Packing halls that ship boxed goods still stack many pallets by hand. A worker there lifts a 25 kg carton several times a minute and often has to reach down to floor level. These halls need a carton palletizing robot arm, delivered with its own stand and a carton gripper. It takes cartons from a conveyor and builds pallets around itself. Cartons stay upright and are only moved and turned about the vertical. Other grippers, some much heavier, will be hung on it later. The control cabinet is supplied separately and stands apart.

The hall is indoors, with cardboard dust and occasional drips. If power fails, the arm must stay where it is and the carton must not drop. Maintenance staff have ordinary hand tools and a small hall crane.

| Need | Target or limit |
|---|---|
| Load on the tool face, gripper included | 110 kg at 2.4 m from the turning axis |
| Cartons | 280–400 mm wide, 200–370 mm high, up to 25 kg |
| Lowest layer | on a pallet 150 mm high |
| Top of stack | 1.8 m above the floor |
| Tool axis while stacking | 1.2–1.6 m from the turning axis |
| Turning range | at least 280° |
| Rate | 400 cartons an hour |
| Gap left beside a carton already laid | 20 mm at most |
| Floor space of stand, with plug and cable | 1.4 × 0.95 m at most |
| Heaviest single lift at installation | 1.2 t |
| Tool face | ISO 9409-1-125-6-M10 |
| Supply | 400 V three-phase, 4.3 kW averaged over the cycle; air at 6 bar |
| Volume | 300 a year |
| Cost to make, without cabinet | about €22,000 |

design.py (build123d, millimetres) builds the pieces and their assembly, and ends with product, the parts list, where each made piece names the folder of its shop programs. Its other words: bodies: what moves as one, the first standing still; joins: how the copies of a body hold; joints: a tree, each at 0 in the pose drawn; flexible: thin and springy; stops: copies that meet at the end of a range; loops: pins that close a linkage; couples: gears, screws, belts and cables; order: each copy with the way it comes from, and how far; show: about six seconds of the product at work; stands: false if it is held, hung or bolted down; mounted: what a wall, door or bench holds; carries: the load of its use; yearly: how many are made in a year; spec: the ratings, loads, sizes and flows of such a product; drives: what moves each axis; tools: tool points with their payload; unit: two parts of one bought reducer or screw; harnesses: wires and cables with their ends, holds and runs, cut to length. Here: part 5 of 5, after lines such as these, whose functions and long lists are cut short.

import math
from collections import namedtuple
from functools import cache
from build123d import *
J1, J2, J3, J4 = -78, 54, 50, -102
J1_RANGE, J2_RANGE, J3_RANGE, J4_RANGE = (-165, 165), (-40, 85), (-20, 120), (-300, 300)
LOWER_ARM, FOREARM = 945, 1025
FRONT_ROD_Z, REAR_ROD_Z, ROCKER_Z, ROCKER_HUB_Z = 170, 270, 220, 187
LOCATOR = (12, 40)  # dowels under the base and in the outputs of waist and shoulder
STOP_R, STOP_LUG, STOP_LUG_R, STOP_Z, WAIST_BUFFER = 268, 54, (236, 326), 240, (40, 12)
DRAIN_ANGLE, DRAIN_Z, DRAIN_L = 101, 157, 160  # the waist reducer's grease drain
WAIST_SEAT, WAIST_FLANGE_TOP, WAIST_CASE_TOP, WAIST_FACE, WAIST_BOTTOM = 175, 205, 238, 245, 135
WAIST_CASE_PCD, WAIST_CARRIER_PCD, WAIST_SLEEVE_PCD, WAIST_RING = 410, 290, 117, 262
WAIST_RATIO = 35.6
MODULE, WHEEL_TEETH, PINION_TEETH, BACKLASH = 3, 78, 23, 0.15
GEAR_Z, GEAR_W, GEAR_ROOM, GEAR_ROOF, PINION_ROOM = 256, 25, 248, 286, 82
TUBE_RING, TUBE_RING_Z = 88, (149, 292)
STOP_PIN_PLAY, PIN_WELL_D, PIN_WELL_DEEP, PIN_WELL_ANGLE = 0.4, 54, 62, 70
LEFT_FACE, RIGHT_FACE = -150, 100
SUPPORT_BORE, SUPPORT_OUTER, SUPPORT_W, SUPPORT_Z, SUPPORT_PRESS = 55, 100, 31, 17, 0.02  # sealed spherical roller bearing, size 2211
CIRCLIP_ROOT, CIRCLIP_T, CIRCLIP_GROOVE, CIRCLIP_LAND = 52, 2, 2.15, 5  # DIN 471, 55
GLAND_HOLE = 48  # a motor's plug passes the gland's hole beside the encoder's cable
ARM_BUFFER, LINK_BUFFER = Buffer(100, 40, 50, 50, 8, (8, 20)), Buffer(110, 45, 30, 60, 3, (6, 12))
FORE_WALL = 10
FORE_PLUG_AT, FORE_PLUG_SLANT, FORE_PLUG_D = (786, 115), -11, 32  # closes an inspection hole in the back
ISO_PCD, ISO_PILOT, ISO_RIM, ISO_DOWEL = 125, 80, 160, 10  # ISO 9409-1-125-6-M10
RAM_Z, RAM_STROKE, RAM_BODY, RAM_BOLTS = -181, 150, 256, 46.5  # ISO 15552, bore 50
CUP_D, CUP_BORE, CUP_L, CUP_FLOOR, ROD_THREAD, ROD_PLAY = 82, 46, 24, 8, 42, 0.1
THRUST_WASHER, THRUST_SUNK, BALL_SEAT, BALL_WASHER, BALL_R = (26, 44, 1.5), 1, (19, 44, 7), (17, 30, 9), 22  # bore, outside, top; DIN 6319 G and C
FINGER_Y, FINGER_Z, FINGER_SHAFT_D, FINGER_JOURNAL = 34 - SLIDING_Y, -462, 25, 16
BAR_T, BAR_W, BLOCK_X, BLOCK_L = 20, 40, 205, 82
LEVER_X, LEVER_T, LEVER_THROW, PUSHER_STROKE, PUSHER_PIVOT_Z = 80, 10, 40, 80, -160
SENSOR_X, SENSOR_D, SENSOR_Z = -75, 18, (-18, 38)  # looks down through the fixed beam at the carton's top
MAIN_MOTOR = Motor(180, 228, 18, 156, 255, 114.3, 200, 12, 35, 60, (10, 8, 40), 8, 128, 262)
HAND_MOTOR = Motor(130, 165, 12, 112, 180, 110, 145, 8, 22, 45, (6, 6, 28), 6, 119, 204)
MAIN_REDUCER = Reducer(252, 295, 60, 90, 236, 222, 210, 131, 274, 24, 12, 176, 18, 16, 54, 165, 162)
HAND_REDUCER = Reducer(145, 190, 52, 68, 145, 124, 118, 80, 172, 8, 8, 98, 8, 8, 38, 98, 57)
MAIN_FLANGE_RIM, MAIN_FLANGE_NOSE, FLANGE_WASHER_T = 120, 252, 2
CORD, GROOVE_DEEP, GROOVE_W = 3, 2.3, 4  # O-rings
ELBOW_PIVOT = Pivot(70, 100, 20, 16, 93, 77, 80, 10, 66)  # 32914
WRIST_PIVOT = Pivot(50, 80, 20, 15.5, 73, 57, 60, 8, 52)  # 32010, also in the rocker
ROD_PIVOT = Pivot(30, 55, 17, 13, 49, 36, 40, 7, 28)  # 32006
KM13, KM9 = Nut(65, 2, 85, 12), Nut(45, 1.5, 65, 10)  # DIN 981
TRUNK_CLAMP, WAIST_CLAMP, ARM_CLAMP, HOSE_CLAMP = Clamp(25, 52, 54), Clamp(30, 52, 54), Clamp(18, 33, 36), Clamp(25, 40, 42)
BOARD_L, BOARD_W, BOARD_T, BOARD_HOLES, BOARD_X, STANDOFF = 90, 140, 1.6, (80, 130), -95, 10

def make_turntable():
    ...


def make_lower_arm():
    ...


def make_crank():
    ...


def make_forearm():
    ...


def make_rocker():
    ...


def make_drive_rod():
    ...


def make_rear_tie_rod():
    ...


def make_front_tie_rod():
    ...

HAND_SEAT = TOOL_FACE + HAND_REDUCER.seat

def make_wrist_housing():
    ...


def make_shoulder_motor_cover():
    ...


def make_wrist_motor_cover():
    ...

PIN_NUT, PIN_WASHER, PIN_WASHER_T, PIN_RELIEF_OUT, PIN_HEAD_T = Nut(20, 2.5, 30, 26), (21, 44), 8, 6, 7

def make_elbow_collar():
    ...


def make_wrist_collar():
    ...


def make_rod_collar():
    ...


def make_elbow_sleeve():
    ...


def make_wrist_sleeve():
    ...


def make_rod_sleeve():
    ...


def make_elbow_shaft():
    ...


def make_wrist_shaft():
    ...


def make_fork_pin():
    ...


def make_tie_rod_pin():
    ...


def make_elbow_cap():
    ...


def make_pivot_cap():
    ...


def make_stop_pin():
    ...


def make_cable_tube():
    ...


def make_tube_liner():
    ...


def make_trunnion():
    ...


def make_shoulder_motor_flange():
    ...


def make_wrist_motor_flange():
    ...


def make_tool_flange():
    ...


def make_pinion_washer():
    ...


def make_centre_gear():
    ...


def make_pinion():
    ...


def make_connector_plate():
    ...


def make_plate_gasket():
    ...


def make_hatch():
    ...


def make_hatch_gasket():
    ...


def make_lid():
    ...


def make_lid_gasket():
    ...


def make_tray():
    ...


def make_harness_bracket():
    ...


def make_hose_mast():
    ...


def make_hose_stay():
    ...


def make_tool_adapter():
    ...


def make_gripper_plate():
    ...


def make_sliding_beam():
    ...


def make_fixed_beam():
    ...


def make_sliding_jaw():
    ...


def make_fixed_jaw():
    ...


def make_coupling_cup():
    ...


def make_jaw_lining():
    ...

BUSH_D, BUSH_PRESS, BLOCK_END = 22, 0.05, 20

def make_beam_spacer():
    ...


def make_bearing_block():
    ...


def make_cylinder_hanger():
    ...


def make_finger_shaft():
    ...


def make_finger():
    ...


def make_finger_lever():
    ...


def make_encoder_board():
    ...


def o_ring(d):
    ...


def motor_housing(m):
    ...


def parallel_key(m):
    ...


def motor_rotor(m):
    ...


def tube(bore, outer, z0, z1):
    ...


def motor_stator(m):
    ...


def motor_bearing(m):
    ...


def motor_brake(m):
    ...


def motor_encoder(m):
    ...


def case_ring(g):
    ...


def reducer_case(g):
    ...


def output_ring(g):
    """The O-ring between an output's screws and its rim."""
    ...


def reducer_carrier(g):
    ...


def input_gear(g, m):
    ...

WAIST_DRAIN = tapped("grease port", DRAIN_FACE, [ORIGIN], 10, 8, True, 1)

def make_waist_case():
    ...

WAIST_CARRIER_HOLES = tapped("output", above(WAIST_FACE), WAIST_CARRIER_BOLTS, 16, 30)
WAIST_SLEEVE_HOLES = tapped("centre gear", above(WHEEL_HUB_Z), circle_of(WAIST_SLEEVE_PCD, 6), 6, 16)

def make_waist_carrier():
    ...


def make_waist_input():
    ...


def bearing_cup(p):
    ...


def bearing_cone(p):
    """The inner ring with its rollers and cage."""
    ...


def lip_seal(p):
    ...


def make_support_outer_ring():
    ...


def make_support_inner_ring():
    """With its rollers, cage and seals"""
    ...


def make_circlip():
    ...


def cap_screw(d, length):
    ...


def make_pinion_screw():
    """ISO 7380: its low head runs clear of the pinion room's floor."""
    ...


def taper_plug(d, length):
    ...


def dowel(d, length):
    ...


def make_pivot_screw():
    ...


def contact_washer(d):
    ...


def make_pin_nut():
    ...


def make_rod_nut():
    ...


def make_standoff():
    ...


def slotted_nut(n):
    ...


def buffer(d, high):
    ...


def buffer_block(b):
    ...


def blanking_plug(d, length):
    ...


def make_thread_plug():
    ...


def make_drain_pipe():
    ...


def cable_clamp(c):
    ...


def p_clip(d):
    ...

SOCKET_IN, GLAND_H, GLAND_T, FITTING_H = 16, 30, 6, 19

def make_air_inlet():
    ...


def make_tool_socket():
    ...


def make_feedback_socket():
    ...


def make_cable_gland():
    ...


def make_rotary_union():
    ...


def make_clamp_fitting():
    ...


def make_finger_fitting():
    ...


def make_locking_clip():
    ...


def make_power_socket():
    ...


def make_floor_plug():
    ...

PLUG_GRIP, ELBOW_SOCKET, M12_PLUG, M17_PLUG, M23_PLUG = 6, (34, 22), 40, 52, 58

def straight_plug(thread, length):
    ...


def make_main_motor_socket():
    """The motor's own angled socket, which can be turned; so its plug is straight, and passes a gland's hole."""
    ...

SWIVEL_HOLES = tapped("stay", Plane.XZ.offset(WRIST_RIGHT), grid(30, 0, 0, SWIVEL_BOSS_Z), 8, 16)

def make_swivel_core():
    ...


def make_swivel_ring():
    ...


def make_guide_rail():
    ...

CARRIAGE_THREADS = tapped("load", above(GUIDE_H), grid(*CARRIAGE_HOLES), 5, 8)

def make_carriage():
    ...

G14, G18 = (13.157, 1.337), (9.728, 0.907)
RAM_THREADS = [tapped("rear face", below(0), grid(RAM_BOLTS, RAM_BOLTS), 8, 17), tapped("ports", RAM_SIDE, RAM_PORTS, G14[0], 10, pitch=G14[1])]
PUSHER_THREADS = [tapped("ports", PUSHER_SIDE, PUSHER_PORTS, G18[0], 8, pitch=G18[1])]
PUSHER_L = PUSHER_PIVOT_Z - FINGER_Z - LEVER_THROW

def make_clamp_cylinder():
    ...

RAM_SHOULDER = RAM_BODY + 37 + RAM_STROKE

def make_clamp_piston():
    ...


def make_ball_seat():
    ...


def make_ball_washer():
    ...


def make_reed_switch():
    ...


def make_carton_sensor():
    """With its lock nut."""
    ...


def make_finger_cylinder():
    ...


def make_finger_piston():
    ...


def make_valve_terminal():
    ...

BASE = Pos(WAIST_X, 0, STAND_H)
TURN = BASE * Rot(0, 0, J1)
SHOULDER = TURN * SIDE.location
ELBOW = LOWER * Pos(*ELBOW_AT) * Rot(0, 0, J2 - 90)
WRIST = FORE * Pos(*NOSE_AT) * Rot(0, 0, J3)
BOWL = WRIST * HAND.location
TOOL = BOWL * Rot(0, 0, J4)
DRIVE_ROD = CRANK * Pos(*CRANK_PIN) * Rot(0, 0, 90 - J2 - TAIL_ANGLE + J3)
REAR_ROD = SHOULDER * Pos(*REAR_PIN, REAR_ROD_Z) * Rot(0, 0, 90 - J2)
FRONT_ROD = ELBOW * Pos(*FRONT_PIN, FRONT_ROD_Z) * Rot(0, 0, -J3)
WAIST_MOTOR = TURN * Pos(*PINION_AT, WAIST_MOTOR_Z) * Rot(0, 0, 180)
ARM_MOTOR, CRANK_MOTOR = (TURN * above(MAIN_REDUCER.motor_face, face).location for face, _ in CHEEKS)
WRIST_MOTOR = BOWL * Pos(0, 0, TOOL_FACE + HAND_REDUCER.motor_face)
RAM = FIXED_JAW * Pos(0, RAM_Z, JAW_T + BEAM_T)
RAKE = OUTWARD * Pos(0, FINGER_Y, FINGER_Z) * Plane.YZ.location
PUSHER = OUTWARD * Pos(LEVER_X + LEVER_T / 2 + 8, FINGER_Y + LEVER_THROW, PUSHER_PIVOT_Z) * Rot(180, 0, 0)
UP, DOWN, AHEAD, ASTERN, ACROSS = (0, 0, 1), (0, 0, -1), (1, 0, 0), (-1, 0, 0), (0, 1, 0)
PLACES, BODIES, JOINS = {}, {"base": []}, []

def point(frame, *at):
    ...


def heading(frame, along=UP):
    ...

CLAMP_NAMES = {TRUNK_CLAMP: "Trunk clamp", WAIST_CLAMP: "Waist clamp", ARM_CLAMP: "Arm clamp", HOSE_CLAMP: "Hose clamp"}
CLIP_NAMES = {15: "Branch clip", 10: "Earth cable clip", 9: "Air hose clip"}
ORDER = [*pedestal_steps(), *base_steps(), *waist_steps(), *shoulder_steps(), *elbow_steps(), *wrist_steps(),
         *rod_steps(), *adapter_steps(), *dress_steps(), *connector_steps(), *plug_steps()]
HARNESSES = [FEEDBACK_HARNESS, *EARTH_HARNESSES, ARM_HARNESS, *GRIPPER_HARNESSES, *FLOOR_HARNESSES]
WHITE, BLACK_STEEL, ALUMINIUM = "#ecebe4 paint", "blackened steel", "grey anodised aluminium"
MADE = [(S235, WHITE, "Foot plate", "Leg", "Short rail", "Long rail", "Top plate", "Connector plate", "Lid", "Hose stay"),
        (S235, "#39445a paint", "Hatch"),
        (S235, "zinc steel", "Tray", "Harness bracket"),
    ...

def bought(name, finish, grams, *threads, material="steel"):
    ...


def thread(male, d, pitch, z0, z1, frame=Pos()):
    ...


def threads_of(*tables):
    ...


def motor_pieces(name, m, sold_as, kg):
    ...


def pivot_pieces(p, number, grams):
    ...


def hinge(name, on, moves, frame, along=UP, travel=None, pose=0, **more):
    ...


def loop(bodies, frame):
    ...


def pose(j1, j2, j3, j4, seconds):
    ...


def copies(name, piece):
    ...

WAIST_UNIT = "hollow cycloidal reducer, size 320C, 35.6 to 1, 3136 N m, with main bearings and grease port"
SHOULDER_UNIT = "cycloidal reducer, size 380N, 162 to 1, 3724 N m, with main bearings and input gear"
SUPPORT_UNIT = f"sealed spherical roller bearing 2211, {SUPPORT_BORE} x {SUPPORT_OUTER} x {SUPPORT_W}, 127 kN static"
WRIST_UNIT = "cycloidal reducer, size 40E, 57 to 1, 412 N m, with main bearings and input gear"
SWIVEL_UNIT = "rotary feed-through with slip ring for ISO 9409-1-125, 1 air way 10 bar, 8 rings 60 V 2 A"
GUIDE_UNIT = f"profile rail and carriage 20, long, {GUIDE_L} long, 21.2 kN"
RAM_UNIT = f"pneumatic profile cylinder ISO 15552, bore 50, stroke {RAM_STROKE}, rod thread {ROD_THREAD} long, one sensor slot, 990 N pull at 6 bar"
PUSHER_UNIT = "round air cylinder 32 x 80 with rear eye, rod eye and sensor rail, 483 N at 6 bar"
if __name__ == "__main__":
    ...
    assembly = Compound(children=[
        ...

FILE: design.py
        *copies("Well plug", blanking_plug(PIN_WELL_D, 20)),  # Well plug
        *copies("Forearm plug", blanking_plug(FORE_PLUG_D, FORE_WALL)),  # Forearm plug
        *copies("Thread plug", make_thread_plug()),  # Thread plug
        *copies("Waist buffer", buffer(*WAIST_BUFFER)),  # Waist buffer
        *copies("Waist reducer case", make_waist_case()),  # Waist reducer case
        *copies("Waist reducer carrier", make_waist_carrier()),  # Waist reducer carrier
        *copies("Waist reducer input", make_waist_input()),  # Waist reducer input
        *copies("Screw M12x50", cap_screw(12, 50)),  # Screw M12x50
        *copies("Drain pipe", make_drain_pipe()),  # Drain pipe
        *copies("Centre gear", make_centre_gear()),  # Centre gear
        *copies("Screw M6x35", cap_screw(6, 35)),  # Screw M6x35
        *copies("Waist output O-ring", o_ring(WAIST_RING)),  # Waist output O-ring
        *copies("Turntable", make_turntable()),  # Turntable
        *copies("Arm buffer", buffer_block(ARM_BUFFER)),  # Arm buffer
        *copies("Link buffer", buffer_block(LINK_BUFFER)),  # Link buffer
        *copies("Cable gland", make_cable_gland()),  # Cable gland
        *copies("Screw M16x70", cap_screw(16, 70)),  # Screw M16x70
        *copies("Stop pin", make_stop_pin()),  # Stop pin
        *copies("Screw M8x45", cap_screw(8, 45)),  # Screw M8x45
        *copies("Cable tube", make_cable_tube()),  # Cable tube
        *copies("Tube O-ring", o_ring(TUBE_RING)),  # Tube O-ring
        *copies("Tube liner", make_tube_liner()),  # Tube liner
        *copies("Rotary union", make_rotary_union()),  # Rotary union
        *copies("Grease plug", taper_plug(10, 8)),  # Grease plug
        *copies("Harness bracket", make_harness_bracket()),  # Harness bracket
        *copies("Trunk clamp", cable_clamp(TRUNK_CLAMP)),  # Trunk clamp
        *copies("Waist clamp", cable_clamp(WAIST_CLAMP)),  # Waist clamp
        *copies("Screw M6x60", cap_screw(6, 60)),  # Screw M6x60
        *copies("Main motor housing", motor_housing(MAIN_MOTOR)),  # Main motor housing
        *copies("Main motor stator", motor_stator(MAIN_MOTOR)),  # Main motor stator
        *copies("Main motor brake", motor_brake(MAIN_MOTOR)),  # Main motor brake
        *copies("Main motor encoder", motor_encoder(MAIN_MOTOR)),  # Main motor encoder
        *copies("Main motor bearing", motor_bearing(MAIN_MOTOR)),  # Main motor bearing
        *copies("Main motor rotor", motor_rotor(MAIN_MOTOR)),  # Main motor rotor
        *copies("Main motor O-ring", o_ring(MAIN_MOTOR.ring)),  # Main motor O-ring
        *copies("Main motor key", parallel_key(MAIN_MOTOR)),  # Main motor key
        *copies("Crank motor housing", motor_housing(MAIN_MOTOR)),  # Crank motor housing
        *copies("Crank motor stator", motor_stator(MAIN_MOTOR)),  # Crank motor stator
        *copies("Crank motor brake", motor_brake(MAIN_MOTOR)),  # Crank motor brake
        *copies("Crank motor encoder", motor_encoder(MAIN_MOTOR)),  # Crank motor encoder
        *copies("Crank motor bearing", motor_bearing(MAIN_MOTOR)),  # Crank motor bearing
        *copies("Crank motor rotor", motor_rotor(MAIN_MOTOR)),  # Crank motor rotor
        *copies("Crank motor socket", make_main_motor_socket()),  # Crank motor socket
        *copies("Crank motor O-ring", o_ring(MAIN_MOTOR.ring)),  # Crank motor O-ring
        *copies("Crank motor key", parallel_key(MAIN_MOTOR)),  # Crank motor key
        *copies("Pinion", make_pinion()),  # Pinion
        *copies("Pinion washer", make_pinion_washer()),  # Pinion washer
        *copies("Pinion screw", make_pinion_screw()),  # Pinion screw
        *copies("Screw M8x20", cap_screw(8, 20)),  # Screw M8x20
        *copies("Screw M12x35", cap_screw(12, 35)),  # Screw M12x35
        *copies("Main motor socket", make_main_motor_socket()),  # Main motor socket
        *copies("Main power plug", straight_plug(23, M23_PLUG)),  # Main power plug
        *copies("Feedback plug", straight_plug(12, M12_PLUG)),  # Feedback plug
        *copies("Shoulder reducer case", reducer_case(MAIN_REDUCER)),  # Shoulder reducer case
        *copies("Shoulder reducer carrier", reducer_carrier(MAIN_REDUCER)),  # Shoulder reducer carrier
        *copies("Shoulder output O-ring", o_ring(output_ring(MAIN_REDUCER))),  # Shoulder output O-ring
        *copies("Lower arm", make_lower_arm()),  # Lower arm
        *copies("Arm clamp", cable_clamp(ARM_CLAMP)),  # Arm clamp
        *copies("Screw M6x45", cap_screw(6, 45)),  # Screw M6x45
        *copies("Crank", make_crank()),  # Crank
        *copies("Trunnion", make_trunnion()),  # Trunnion
        *copies("Support bearing inner ring", make_support_inner_ring()),  # Support bearing inner ring
        *copies("Support bearing outer ring", make_support_outer_ring()),  # Support bearing outer ring
        *copies("Circlip", make_circlip()),  # Circlip
        *copies("Screw M16x140", cap_screw(16, 140)),  # Screw M16x140
        *copies("Shoulder reducer O-ring", o_ring(case_ring(MAIN_REDUCER))),  # Shoulder reducer O-ring
        *copies("Shoulder motor flange", make_shoulder_motor_flange()),  # Shoulder motor flange
        *copies("Flange washer", tube(13, 20, 0, FLANGE_WASHER_T)),  # Flange washer
        *copies("Screw M12x80", cap_screw(12, 80)),  # Screw M12x80
        *copies("Shoulder input gear", input_gear(MAIN_REDUCER, MAIN_MOTOR)),  # Shoulder input gear
        *copies("Screw M8x40", cap_screw(8, 40)),  # Screw M8x40
        *copies("Shoulder motor cover", make_shoulder_motor_cover()),  # Shoulder motor cover
        *copies("Screw M6x16", cap_screw(6, 16)),  # Screw M6x16
        *copies("Forearm", make_forearm()),  # Forearm
        *copies("Elbow bearing cup", bearing_cup(ELBOW_PIVOT)),  # Elbow bearing cup
        *copies("Elbow bearing cone", bearing_cone(ELBOW_PIVOT)),  # Elbow bearing cone
        *copies("Elbow seal", lip_seal(ELBOW_PIVOT)),  # Elbow seal
        *copies("Elbow collar", make_elbow_collar()),  # Elbow collar
        *copies("Elbow sleeve", make_elbow_sleeve()),  # Elbow sleeve
        *copies("Wrist bearing cup", bearing_cup(WRIST_PIVOT)),  # Wrist bearing cup
        *copies("Wrist bearing cone", bearing_cone(WRIST_PIVOT)),  # Wrist bearing cone
        *copies("Wrist seal", lip_seal(WRIST_PIVOT)),  # Wrist seal
        *copies("Wrist collar", make_wrist_collar()),  # Wrist collar
        *copies("Wrist sleeve", make_wrist_sleeve()),  # Wrist sleeve
        *copies("Elbow shaft", make_elbow_shaft()),  # Elbow shaft
        *copies("Elbow nut", slotted_nut(KM13)),  # Elbow nut
        *copies("Elbow cap", make_elbow_cap()),  # Elbow cap
        *copies("Rocker", make_rocker()),  # Rocker
        *copies("Pivot nut", slotted_nut(KM9)),  # Pivot nut
        *copies("Pivot cap", make_pivot_cap()),  # Pivot cap
        *copies("Wrist housing", make_wrist_housing()),  # Wrist housing
        *copies("Wrist reducer case", reducer_case(HAND_REDUCER)),  # Wrist reducer case
        *copies("Wrist reducer carrier", reducer_carrier(HAND_REDUCER)),  # Wrist reducer carrier
        *copies("Wrist output O-ring", o_ring(output_ring(HAND_REDUCER))),  # Wrist output O-ring
        *copies("Tool flange", make_tool_flange()),  # Tool flange
        *copies("Screw M8x80", cap_screw(8, 80)),  # Screw M8x80
        *copies("Drain plug", taper_plug(20, 10)),  # Drain plug
        *copies("Dowel", dowel(ISO_DOWEL, 20)),  # Dowel
        *copies("Wrist reducer O-ring", o_ring(case_ring(HAND_REDUCER))),  # Wrist reducer O-ring
        *copies("Wrist motor flange", make_wrist_motor_flange()),  # Wrist motor flange
        *copies("Screw M8x55", cap_screw(8, 55)),  # Screw M8x55
        *copies("Wrist motor housing", motor_housing(HAND_MOTOR)),  # Wrist motor housing
        *copies("Wrist motor stator", motor_stator(HAND_MOTOR)),  # Wrist motor stator
        *copies("Wrist motor brake", motor_brake(HAND_MOTOR)),  # Wrist motor brake
        *copies("Wrist motor encoder", motor_encoder(HAND_MOTOR)),  # Wrist motor encoder
        *copies("Wrist motor bearing", motor_bearing(HAND_MOTOR)),  # Wrist motor bearing
        *copies("Wrist motor rotor", motor_rotor(HAND_MOTOR)),  # Wrist motor rotor
        *copies("Wrist motor O-ring", o_ring(HAND_MOTOR.ring)),  # Wrist motor O-ring
        *copies("Wrist motor key", parallel_key(HAND_MOTOR)),  # Wrist motor key
        *copies("Wrist input gear", input_gear(HAND_REDUCER, HAND_MOTOR)),  # Wrist input gear
        *copies("Screw M6x40", cap_screw(6, 40)),  # Screw M6x40
        *copies("Screw M8x25", cap_screw(8, 25)),  # Screw M8x25
        *copies("Wrist motor cover", make_wrist_motor_cover()),  # Wrist motor cover
        *copies("Wrist power plug", straight_plug(17, M17_PLUG)),  # Wrist power plug
        *copies("Wrist shaft", make_wrist_shaft()),  # Wrist shaft
        *copies("Drive rod", make_drive_rod()),  # Drive rod
        *copies("Rod bearing cup", bearing_cup(ROD_PIVOT)),  # Rod bearing cup
        *copies("Rod bearing cone", bearing_cone(ROD_PIVOT)),  # Rod bearing cone
        *copies("Rod seal", lip_seal(ROD_PIVOT)),  # Rod seal
        *copies("Rod collar", make_rod_collar()),  # Rod collar
        *copies("Rod sleeve", make_rod_sleeve()),  # Rod sleeve
        *copies("Fork pin", make_fork_pin()),  # Fork pin
        *copies("Pin washer", tube(*PIN_WASHER, 0, PIN_WASHER_T)),  # Pin washer
        *copies("Pin nut", make_pin_nut()),  # Pin nut
        *copies("Rear tie rod", make_rear_tie_rod()),  # Rear tie rod
        *copies("Tie rod pin", make_tie_rod_pin()),  # Tie rod pin
        *copies("Front tie rod", make_front_tie_rod()),  # Front tie rod
        *copies("Feed-through core", make_swivel_core()),  # Feed-through core
        *copies("Feed-through ring", make_swivel_ring()),  # Feed-through ring
        *copies("Gripper plate", make_gripper_plate()),  # Gripper plate
        *copies("Tool adapter", make_tool_adapter()),  # Tool adapter
        *copies("Screw M10x110", cap_screw(10, 110)),  # Screw M10x110
        *copies("Screw M10x25", cap_screw(10, 25)),  # Screw M10x25
        *copies("Guide rail", make_guide_rail()),  # Guide rail
        *copies("Screw M5x20", cap_screw(5, 20)),  # Screw M5x20
        *copies("Carriage", make_carriage()),  # Carriage
        *copies("Beam spacer", make_beam_spacer()),  # Beam spacer
        *copies("Fixed beam", make_fixed_beam()),  # Fixed beam
        *copies("Screw M5x50", cap_screw(5, 50)),  # Screw M5x50
        *copies("Clamp cylinder", make_clamp_cylinder()),  # Clamp cylinder
        *copies("Clamp piston", make_clamp_piston()),  # Clamp piston
        *copies("Clamp fitting", make_clamp_fitting()),  # Clamp fitting
        *copies("Reed switch", make_reed_switch()),  # Reed switch
        *copies("Fixed jaw", make_fixed_jaw()),  # Fixed jaw
        *copies("Jaw lining", make_jaw_lining()),  # Jaw lining
        *copies("Valve terminal", make_valve_terminal()),  # Valve terminal
        *copies("Screw M5x45", cap_screw(5, 45)),  # Screw M5x45
        *copies("Screw M8x35", cap_screw(8, 35)),  # Screw M8x35
        *copies("Sliding beam", make_sliding_beam()),  # Sliding beam
        *copies("Screw M5x18", cap_screw(5, 18)),  # Screw M5x18
        *copies("Sliding jaw", make_sliding_jaw()),  # Sliding jaw
        *copies("Piston rod washer", tube(17, 30, 0, 3)),  # Piston rod washer
        *copies("Coupling cup", make_coupling_cup()),  # Coupling cup
        *copies("Thrust washer", tube(*THRUST_WASHER[:2], 0, THRUST_WASHER[2])),  # Thrust washer
        *copies("Ball seat", make_ball_seat()),  # Ball seat
        *copies("Ball washer", make_ball_washer()),  # Ball washer
        *copies("Piston rod nut", make_rod_nut()),  # Piston rod nut
        *copies("Carton sensor", make_carton_sensor()),  # Carton sensor
        *copies("Finger shaft", make_finger_shaft()),  # Finger shaft
        *copies("Finger lever", make_finger_lever()),  # Finger lever
        *copies("Finger", make_finger()),  # Finger
        *copies("Bearing block", make_bearing_block()),  # Bearing block
        *copies("Finger bush", tube(FINGER_JOURNAL, BUSH_D + BUSH_PRESS, 0, BAR_T)),  # Finger bush
        *copies("Cylinder hanger", make_cylinder_hanger()),  # Cylinder hanger
        *copies("Finger cylinder", make_finger_cylinder()),  # Finger cylinder
        *copies("Finger piston", make_finger_piston()),  # Finger piston
        *copies("Finger fitting", make_finger_fitting()),  # Finger fitting
        *copies("Pivot screw", make_pivot_screw()),  # Pivot screw
        *copies("Air hose clip", p_clip(9)),  # Air hose clip
        *copies("Hose mast", make_hose_mast()),  # Hose mast
        *copies("Hose stay", make_hose_stay()),  # Hose stay
        *copies("Tray", make_tray()),  # Tray
        *copies("Standoff", make_standoff()),  # Standoff
        *copies("Encoder board", make_encoder_board()),  # Encoder board
        *copies("Screw M3x6", cap_screw(3, 6)),  # Screw M3x6
        *copies("Connector plate", make_connector_plate()),  # Connector plate
        *copies("Power socket", make_power_socket()),  # Power socket
        *copies("Screw M4x10", cap_screw(4, 10)),  # Screw M4x10
        *copies("Contact washer", contact_washer(6)),  # Contact washer
        *copies("Screw M6x10", cap_screw(6, 10)),  # Screw M6x10
        *copies("Screw M6x8", cap_screw(6, 8)),  # Screw M6x8
        *copies("Air inlet", make_air_inlet()),  # Air inlet
        *copies("Tool socket", make_tool_socket()),  # Tool socket
        *copies("Feedback socket", make_feedback_socket()),  # Feedback socket
        *copies("Plate gasket", make_plate_gasket()),  # Plate gasket
        *copies("Floor cable plug", make_floor_plug()),  # Floor cable plug
        *copies("Locking clip", make_locking_clip()),  # Locking clip
        *copies("Hatch gasket", make_hatch_gasket()),  # Hatch gasket
        *copies("Hatch", make_hatch()),  # Hatch
        *copies("Lid gasket", make_lid_gasket()),  # Lid gasket
        *copies("Lid", make_lid()),  # Lid
    ])

product = {
    "name": "Carton palletizing robot",
    "yearly": 300,
    "pieces": {
        **{name: {"folder": name.lower().replace(" ", "_"), "material": material, "finish": finish} for material, finish, *names in MADE for name in names},
        **{name: {"bought": name.replace("Screw", "ISO4762"), "finish": "zinc steel"} for name in PLACES if name.startswith("Screw M")},
        **{piece: entry for name, brake in (("Main", 40), ("Crank", 25)) for piece, entry in motor_pieces(
            name, MAIN_MOTOR, f"AC servo motor 400 V 5.5 kW, 26 N m, 12 A, 3500 rpm at most, flange 180, with shaft seal, 24 V brake of {brake} N m and absolute encoder", 25).items()},
        **motor_pieces("Wrist", HAND_MOTOR, "AC servo motor 400 V 1.5 kW, 4.8 N m, 4 A, 4500 rpm at most, flange 130, with shaft seal, 24 V brake of 8 N m and absolute encoder", 7),
        **pivot_pieces(ELBOW_PIVOT, 32914, 490), **pivot_pieces(WRIST_PIVOT, 32010, 370), **pivot_pieces(ROD_PIVOT, 32006, 170),
        "Support bearing inner ring": bought(SUPPORT_UNIT, "ground steel", 640, material="bearing steel 100Cr6"),
        "Support bearing outer ring": bought(SUPPORT_UNIT, "ground steel", 360, material="bearing steel 100Cr6"),
        "Circlip": {**bought(f"shaft circlip DIN 471 {SUPPORT_BORE} x {CIRCLIP_T}, groove {CIRCLIP_ROOT} x {CIRCLIP_GROOVE}", BLACK_STEEL, 11, material="spring steel"), "flexible": True},
        "Waist reducer case": bought(WAIST_UNIT, BLACK_STEEL, 24000, *threads_of(WAIST_DRAIN)),
        "Waist reducer carrier": bought(WAIST_UNIT, "steel", 51000, *threads_of(WAIST_CARRIER_HOLES)),
        "Waist reducer input": bought(WAIST_UNIT, "steel", 5000, *threads_of(WAIST_SLEEVE_HOLES)),
        "Shoulder reducer case": bought(SHOULDER_UNIT, BLACK_STEEL, 11500),
        "Shoulder reducer carrier": bought(SHOULDER_UNIT, "steel", 31600),
        "Shoulder input gear": bought(SHOULDER_UNIT, "steel", 900),
        "Shoulder reducer O-ring": {"bought": f"ORING {case_ring(MAIN_REDUCER) - CORD}x{CORD}"},
        "Wrist reducer case": bought(WRIST_UNIT, BLACK_STEEL, 3000),
        "Wrist reducer carrier": bought(WRIST_UNIT, "steel", 5950),
        "Wrist input gear": bought(WRIST_UNIT, "steel", 350),
        "Wrist reducer O-ring": {"bought": f"ORING {case_ring(HAND_REDUCER) - CORD}x{CORD}"},
        **{f"{name} O-ring": {"bought": f"ORING {d - CORD}x{CORD}"} for name, d in (
            ("Waist output", WAIST_RING), ("Tube", TUBE_RING), ("Shoulder output", output_ring(MAIN_REDUCER)), ("Wrist output", output_ring(HAND_REDUCER)))},
        "Flange washer": bought("small washer ISO 7092, 13 x 20 x 2, 300 HV", "zinc steel", 3),
        "Pinion screw": {"bought": "ISO7380 M8x20", "finish": "zinc steel"},
        "Base bolt": {"bought": "ISO4017 M24x65", "finish": "zinc steel"},
        "Base washer": {"bought": "ISO7089 M24"},
        "Pin nut": {"bought": "ISO7040 M20"},
        "Pin washer": bought("heavy washer DIN 7349, {} x {} x {}, 200 HV".format(*PIN_WASHER, PIN_WASHER_T), "zinc steel", 74),
        "Earth washer": bought("toothed contact lock washer M8", "zinc steel", 2),
        "Contact washer": bought("toothed contact lock washer M6", "zinc steel", 1),
        "Piston rod nut": {"bought": "ISO4035 M16x1.5"},
        "Dowel": {"bought": "ISO2338 10x20"},
        "Locating dowel": {"bought": "ISO2338 {}x{}".format(*LOCATOR)},
        "Elbow nut": bought("self-locking slotted nut KM13, M65x2", "steel", 200, thread(False, KM13.thread, KM13.pitch, 0, KM13.high)),
        "Pivot nut": bought("self-locking slotted nut KM9, M45x1.5", "steel", 120, thread(False, KM9.thread, KM9.pitch, 0, KM9.high)),
        "Pivot screw": bought("shoulder screw 10 x 16, M8, ISO 7379, 12.9", BLACK_STEEL, 24, thread(True, 8, 1.25, 0, -13)),
        "Standoff": bought("brass board pillar M3, 10 high, with stud", "brass", 2, thread(True, 3, 0.5, 0, -6), thread(False, 3, 0.5, STANDOFF, STANDOFF - 7), material="brass"),
        "Grease plug": bought("taper screw plug DIN906 M10x1, steel, hexagon socket 5", "zinc steel", 4, thread(True, 10, 1, 0, -8)),
        "Drain plug": bought("taper screw plug DIN906 M20x1.5, steel, hexagon socket 10", "zinc steel", 18, thread(True, 20, 1.5, 0, -10)),
        "Waist buffer": bought("polyurethane stop buffer {} x {}, stud M10".format(*WAIST_BUFFER), "black rubber", 60, thread(True, 10, 1.5, 0, -12), material="rubber"),
        **{name: bought("polyurethane buffer block {} x {} x {}, 90 Shore A, on a steel plate with two holes".format(*b), "black rubber", grams, material="rubber")
           for name, b, grams in (("Arm buffer", ARM_BUFFER, 420), ("Link buffer", LINK_BUFFER, 280))},
        "Well plug": bought(f"ribbed blanking plug {PIN_WELL_D}, nbr", "grey rubber", 35, material="rubber"),
        "Forearm plug": bought(f"ribbed blanking plug {FORE_PLUG_D}, nbr", "black rubber", 12, material="rubber"),

        "Thread plug": bought("polyamide screw plug M24, hexagon socket 10", "white plastic", 8, thread(True, 24, 3, 0, -12), material="PA6"),
        "Rotary union": bought("in-line rotary push-in union with ball bearing, 8 mm tube, 10 bar", "nickel", 45, material="brass"),
        "Drain pipe": bought(f"grease extension pipe M10x1, {DRAIN_L} long, hexagon 14", "zinc steel", 130, thread(True, 10, 1, 0, -6), thread(False, 10, 1, DRAIN_L, DRAIN_L - 10)),
        **{name: bought(f"split cable clamp DIN 3015 with rubber insert, bore {c.bore}", "black plastic", 2 * c.high, material="PA6") for c, name in CLAMP_NAMES.items()},
        **{name: bought(f"P-clip {d} mm, rubber-lined steel, M6", "zinc steel", 6) for d, name in CLIP_NAMES.items()},
        "Cable gland": bought(f"split polyamide flange gland for cables with plugs, hole {GLAND_HOLE}, with gasket and slit insert with holes of 11 and 4, IP65", "light grey plastic", 70, material="PA6"),
        "Power socket": bought("heavy-duty panel socket, size 10, 18 poles and earth, 500 V 16 A", "grey paint", 190, material="aluminium"),
        "Floor cable plug": bought("heavy-duty hood plug, size 10, 18 poles and earth, 500 V 16 A, side entry", "grey paint", 230, material="aluminium"),
        "Locking clip": bought("stainless locking clip for heavy-duty housings, size 10", "stainless steel", 55),
        "Feedback socket": bought("M23 panel socket, 19 poles, 150 V 8 A", "nickel", 70, thread(True, 25, 1.5, 0, -SOCKET_IN), material="brass"),
        "Tool socket": bought("M12 screened panel socket, 8 poles, 30 V 2 A", "nickel", 20, thread(True, 16, 1.5, 0, -SOCKET_IN), material="brass"),
        "Air inlet": bought("push-in bulkhead union M16 x 1.5, 8 mm tube, 10 bar", "nickel", 30, thread(True, 16, 1.5, 0, -SOCKET_IN), material="brass"),
        "Main power plug": bought("M23 power plug, 6 poles, 630 V 28 A, for cable of 9 to 13", "nickel", 120, thread(False, 23, 1, 0, -PLUG_GRIP), material="zinc"),
        "Wrist power plug": bought("M17 power plug, 6 poles, 630 V 14 A", "nickel", 60, thread(False, 17, 1, 0, -PLUG_GRIP), material="zinc"),
        "Feedback plug": bought("M12 screened plug, 8 poles, 30 V 2 A", "nickel", 30, thread(False, 12, 1, 0, -PLUG_GRIP), material="zinc"),
        "Feed-through core": bought(SWIVEL_UNIT, ALUMINIUM, 3900, material="aluminium"),
        "Feed-through ring": bought(SWIVEL_UNIT, ALUMINIUM, 1500, *threads_of(SWIVEL_HOLES), material="aluminium"),
        "Guide rail": bought(GUIDE_UNIT, "ground steel", 620),
        "Carriage": bought(GUIDE_UNIT, "steel", 390, *threads_of(CARRIAGE_THREADS)),
        "Clamp cylinder": bought(RAM_UNIT, ALUMINIUM, 1250, *threads_of(*RAM_THREADS), material="aluminium"),
        "Clamp piston": bought(RAM_UNIT, "chrome", 680, thread(True, 16, 1.5, RAM_SHOULDER, RAM_SHOULDER + ROD_THREAD)),
        "Finger cylinder": bought(PUSHER_UNIT, ALUMINIUM, 380, *threads_of(*PUSHER_THREADS), material="aluminium"),
        "Finger piston": bought(PUSHER_UNIT, "chrome", 260),
        "Clamp fitting": bought("push-in pneumatic fitting G1/4, 6 mm tube, straight, 10 bar", "nickel", 20, thread(True, *G14, 0, -7), material="brass"),
        "Finger fitting": bought("push-in pneumatic fitting G1/8, 6 mm tube, straight, 10 bar", "nickel", 12, thread(True, *G18, 0, -6), material="brass"),
        "Reed switch": bought("reed switch for a cylinder's slot, 24 V 0.1 A, with its clamp and lead", "black plastic", 3, material="PA6"),
        "Valve terminal": bought("valve terminal for IO-Link, two bistable 5/2 double-solenoid valves 24 V 1 W with exhaust throttles, check valve and hand dump valve at the inlet, "
                                 "pressure switch on one outlet, five sensor inputs, 8 bar", ALUMINIUM, 700, material="aluminium"),
        "Carton sensor": bought("photoelectric sensor M18 x 1 with background suppression, 30 to 300 mm, 24 V 0.02 A, with lock nut and lead", "nickel", 60,
                                thread(True, SENSOR_D, 1, 0, SENSOR_Z[0]), material="brass"),
        "Piston rod washer": {"bought": "ISO7089 M16"},
        "Thrust washer": bought("PTFE-faced steel thrust washer {} x {} x {}".format(*THRUST_WASHER), "steel", 11),
        "Ball seat": bought("conical seat washer DIN 6319 G for M16, {} x {} x {}".format(*BALL_SEAT), BLACK_STEEL, 63),
        "Ball washer": bought("spherical washer DIN 6319 C for M16, hardened", BLACK_STEEL, 13),
        "Finger bush": bought("sintered bronze bush 16 x 22 x 20", "bronze", 24, material="sintered bronze"),
    },
    "bodies": BODIES,
    "joins": JOINS,
    "joints": [
        hinge("J1", "base", "turntable", BASE * Pos(0, 0, WAIST_SEAT), UP, J1_RANGE, J1),
        hinge("J2", "turntable", "lower arm", SHOULDER * Pos(0, 0, LEFT_FACE), DOWN, J2_RANGE, J2, after={"J3": sum(J2_RANGE) / 2 - J3}),
        hinge("J3", "turntable", "crank", SHOULDER * Pos(0, 0, RIGHT_FACE), DOWN, J3_RANGE, J3),
        hinge("elbow", "lower arm", "forearm", ELBOW),
        hinge("rocker", "lower arm", "rocker", ELBOW * Pos(0, 0, ROCKER_HUB_Z)),
        hinge("wrist", "forearm", "wrist", WRIST),
        hinge("drive rod", "crank", "drive rod", DRIVE_ROD),
        hinge("rear tie rod", "turntable", "rear tie rod", REAR_ROD),
        hinge("front tie rod", "rocker", "front tie rod", FRONT_ROD),
        hinge("J4", "wrist", "tool", BOWL * Pos(0, 0, HAND_SEAT), UP, J4_RANGE, J4),
        hinge("centre gear", "turntable", "centre gear", TURN * Pos(0, 0, GEAR_Z)),
        hinge("waist rotor", "turntable", "waist rotor", WAIST_MOTOR),
        hinge("arm rotor", "turntable", "arm rotor", ARM_MOTOR),
        hinge("crank rotor", "turntable", "crank rotor", CRANK_MOTOR, DOWN),
        hinge("wrist rotor", "wrist", "wrist rotor", WRIST_MOTOR),
        {"name": "clamp", "type": "slide", "on": "tool", "moves": "clamp", "at": point(RAM), "axis": heading(RAM, DOWN), "range": [0, RAM_STROKE]},
        hinge("fingers", "clamp", "fingers", RAKE, DOWN),
        hinge("finger cylinder", "clamp", "finger cylinder", PUSHER, AHEAD),
        {"name": "finger stroke", "type": "slide", "on": "finger cylinder", "moves": "finger piston", "at": point(PUSHER), "axis": heading(PUSHER), "range": [0, PUSHER_STROKE]},
    ],
    "loops": [loop(["drive rod", "forearm"], DRIVE_ROD * Pos(LOWER_ARM, 0)),
              loop(["rear tie rod", "rocker"], REAR_ROD * Pos(LOWER_ARM, 0)),
              loop(["front tie rod", "wrist"], FRONT_ROD * Pos(FOREARM, 0)),
              loop(["finger piston", "fingers"], PUSHER * Pos(0, 0, PUSHER_L) * Plane.YZ.location)],
    "couples": [
        {"follows": "centre gear", "drive": "J1", "ratio": WAIST_RATIO - 1, "between": ["Waist reducer input-1", "Waist reducer carrier-1"], "unit": True},  # the motor rides on the output
        {"follows": "waist rotor", "drive": "centre gear", "ratio": -WHEEL_TEETH / PINION_TEETH, "between": ["Pinion-1", "Centre gear-1"]},
        {"follows": "arm rotor", "drive": "J2", "ratio": MAIN_REDUCER.ratio, "between": ["Shoulder input gear-1", "Shoulder reducer carrier-1"], "unit": True},
        {"follows": "crank rotor", "drive": "J3", "ratio": MAIN_REDUCER.ratio, "between": ["Shoulder input gear-2", "Shoulder reducer carrier-2"], "unit": True},
        {"follows": "wrist rotor", "drive": "J4", "ratio": HAND_REDUCER.ratio, "between": ["Wrist input gear-1", "Wrist reducer carrier-1"], "unit": True},
    ],
    # J1, J2 and J3 end in the controller; their buffers stand 1 to 3 degrees further on.
    "stops": [*[{"joint": "clamp", "at": end, "between": ["Clamp piston-1", "Clamp cylinder-1"]} for end in (0, RAM_STROKE)],
              *[{"joint": "finger stroke", "at": end, "between": ["Finger piston-1", "Finger cylinder-1"]} for end in (0, PUSHER_STROKE)]],
    # The parallelograms share the load: with 110 kg at full reach J2 holds 2800 N m and J3 1700.
    "drives": [
        {"joint": "J1", "by": ["Main motor stator-1", "Main motor rotor-1"], "rated": 2400, "peak": 6600, "speed": 145, "brake": True},
        {"joint": "J2", "by": ["Main motor stator-2", "Main motor rotor-2"], "rated": 3350, "peak": 9300, "speed": 110, "brake": True},
        {"joint": "J3", "by": ["Crank motor stator-1", "Crank motor rotor-1"], "rated": 3350, "peak": 9300, "speed": 120, "brake": True},
        {"joint": "J4", "by": ["Wrist motor stator-1", "Wrist motor rotor-1"], "rated": 215, "peak": 650, "speed": 400, "brake": True},
        {"joint": "clamp", "by": ["Clamp cylinder-1", "Clamp piston-1"], "rated": 990, "peak": 990, "speed": 300},
        {"joint": "finger stroke", "by": ["Finger cylinder-1", "Finger piston-1"], "rated": 483, "peak": 483, "speed": 200},
    ],
    "tools": [{"on": "Tool flange-1", "at": point(TOOL), "payload_kg": 110}],
    "harnesses": HARNESSES,
    "order": ORDER,
    "show": [{"move": {"clamp": 122}, "seconds": 0.4}, pose(J1, 44, 38, J4, 0.5), {"move": {"finger stroke": PUSHER_STROKE}, "seconds": 0.4},
             pose(-60, 10, 10, -90, 0.8), pose(30, 15, 12, 60, 1.3), {"move": {"finger stroke": 0}, "seconds": 0.4}, pose(30, 52, 48, 60, 0.8),
             {"move": {"clamp": 0}, "seconds": 0.4}, pose(30, 12, 14, 60, 0.7), pose(J1, J2, J3, J4, 1.3)],
    "carries": [{"on": ["Tool flange-1"], "newtons": 1080}],
    "stands": False,
    "mounted": [f"Foot plate-{k}" for k in range(1, 5)],  # each by four M20 anchors, which belong to the floor
    # 925 kg of arm, with pedestal and gripper estimated at 420 and 35
    "spec": {"grams": 1380000, "volts": 400, "watts": 4300, "mates": [["Tool flange-1", f"PCD {ISO_PCD}"]]},
}
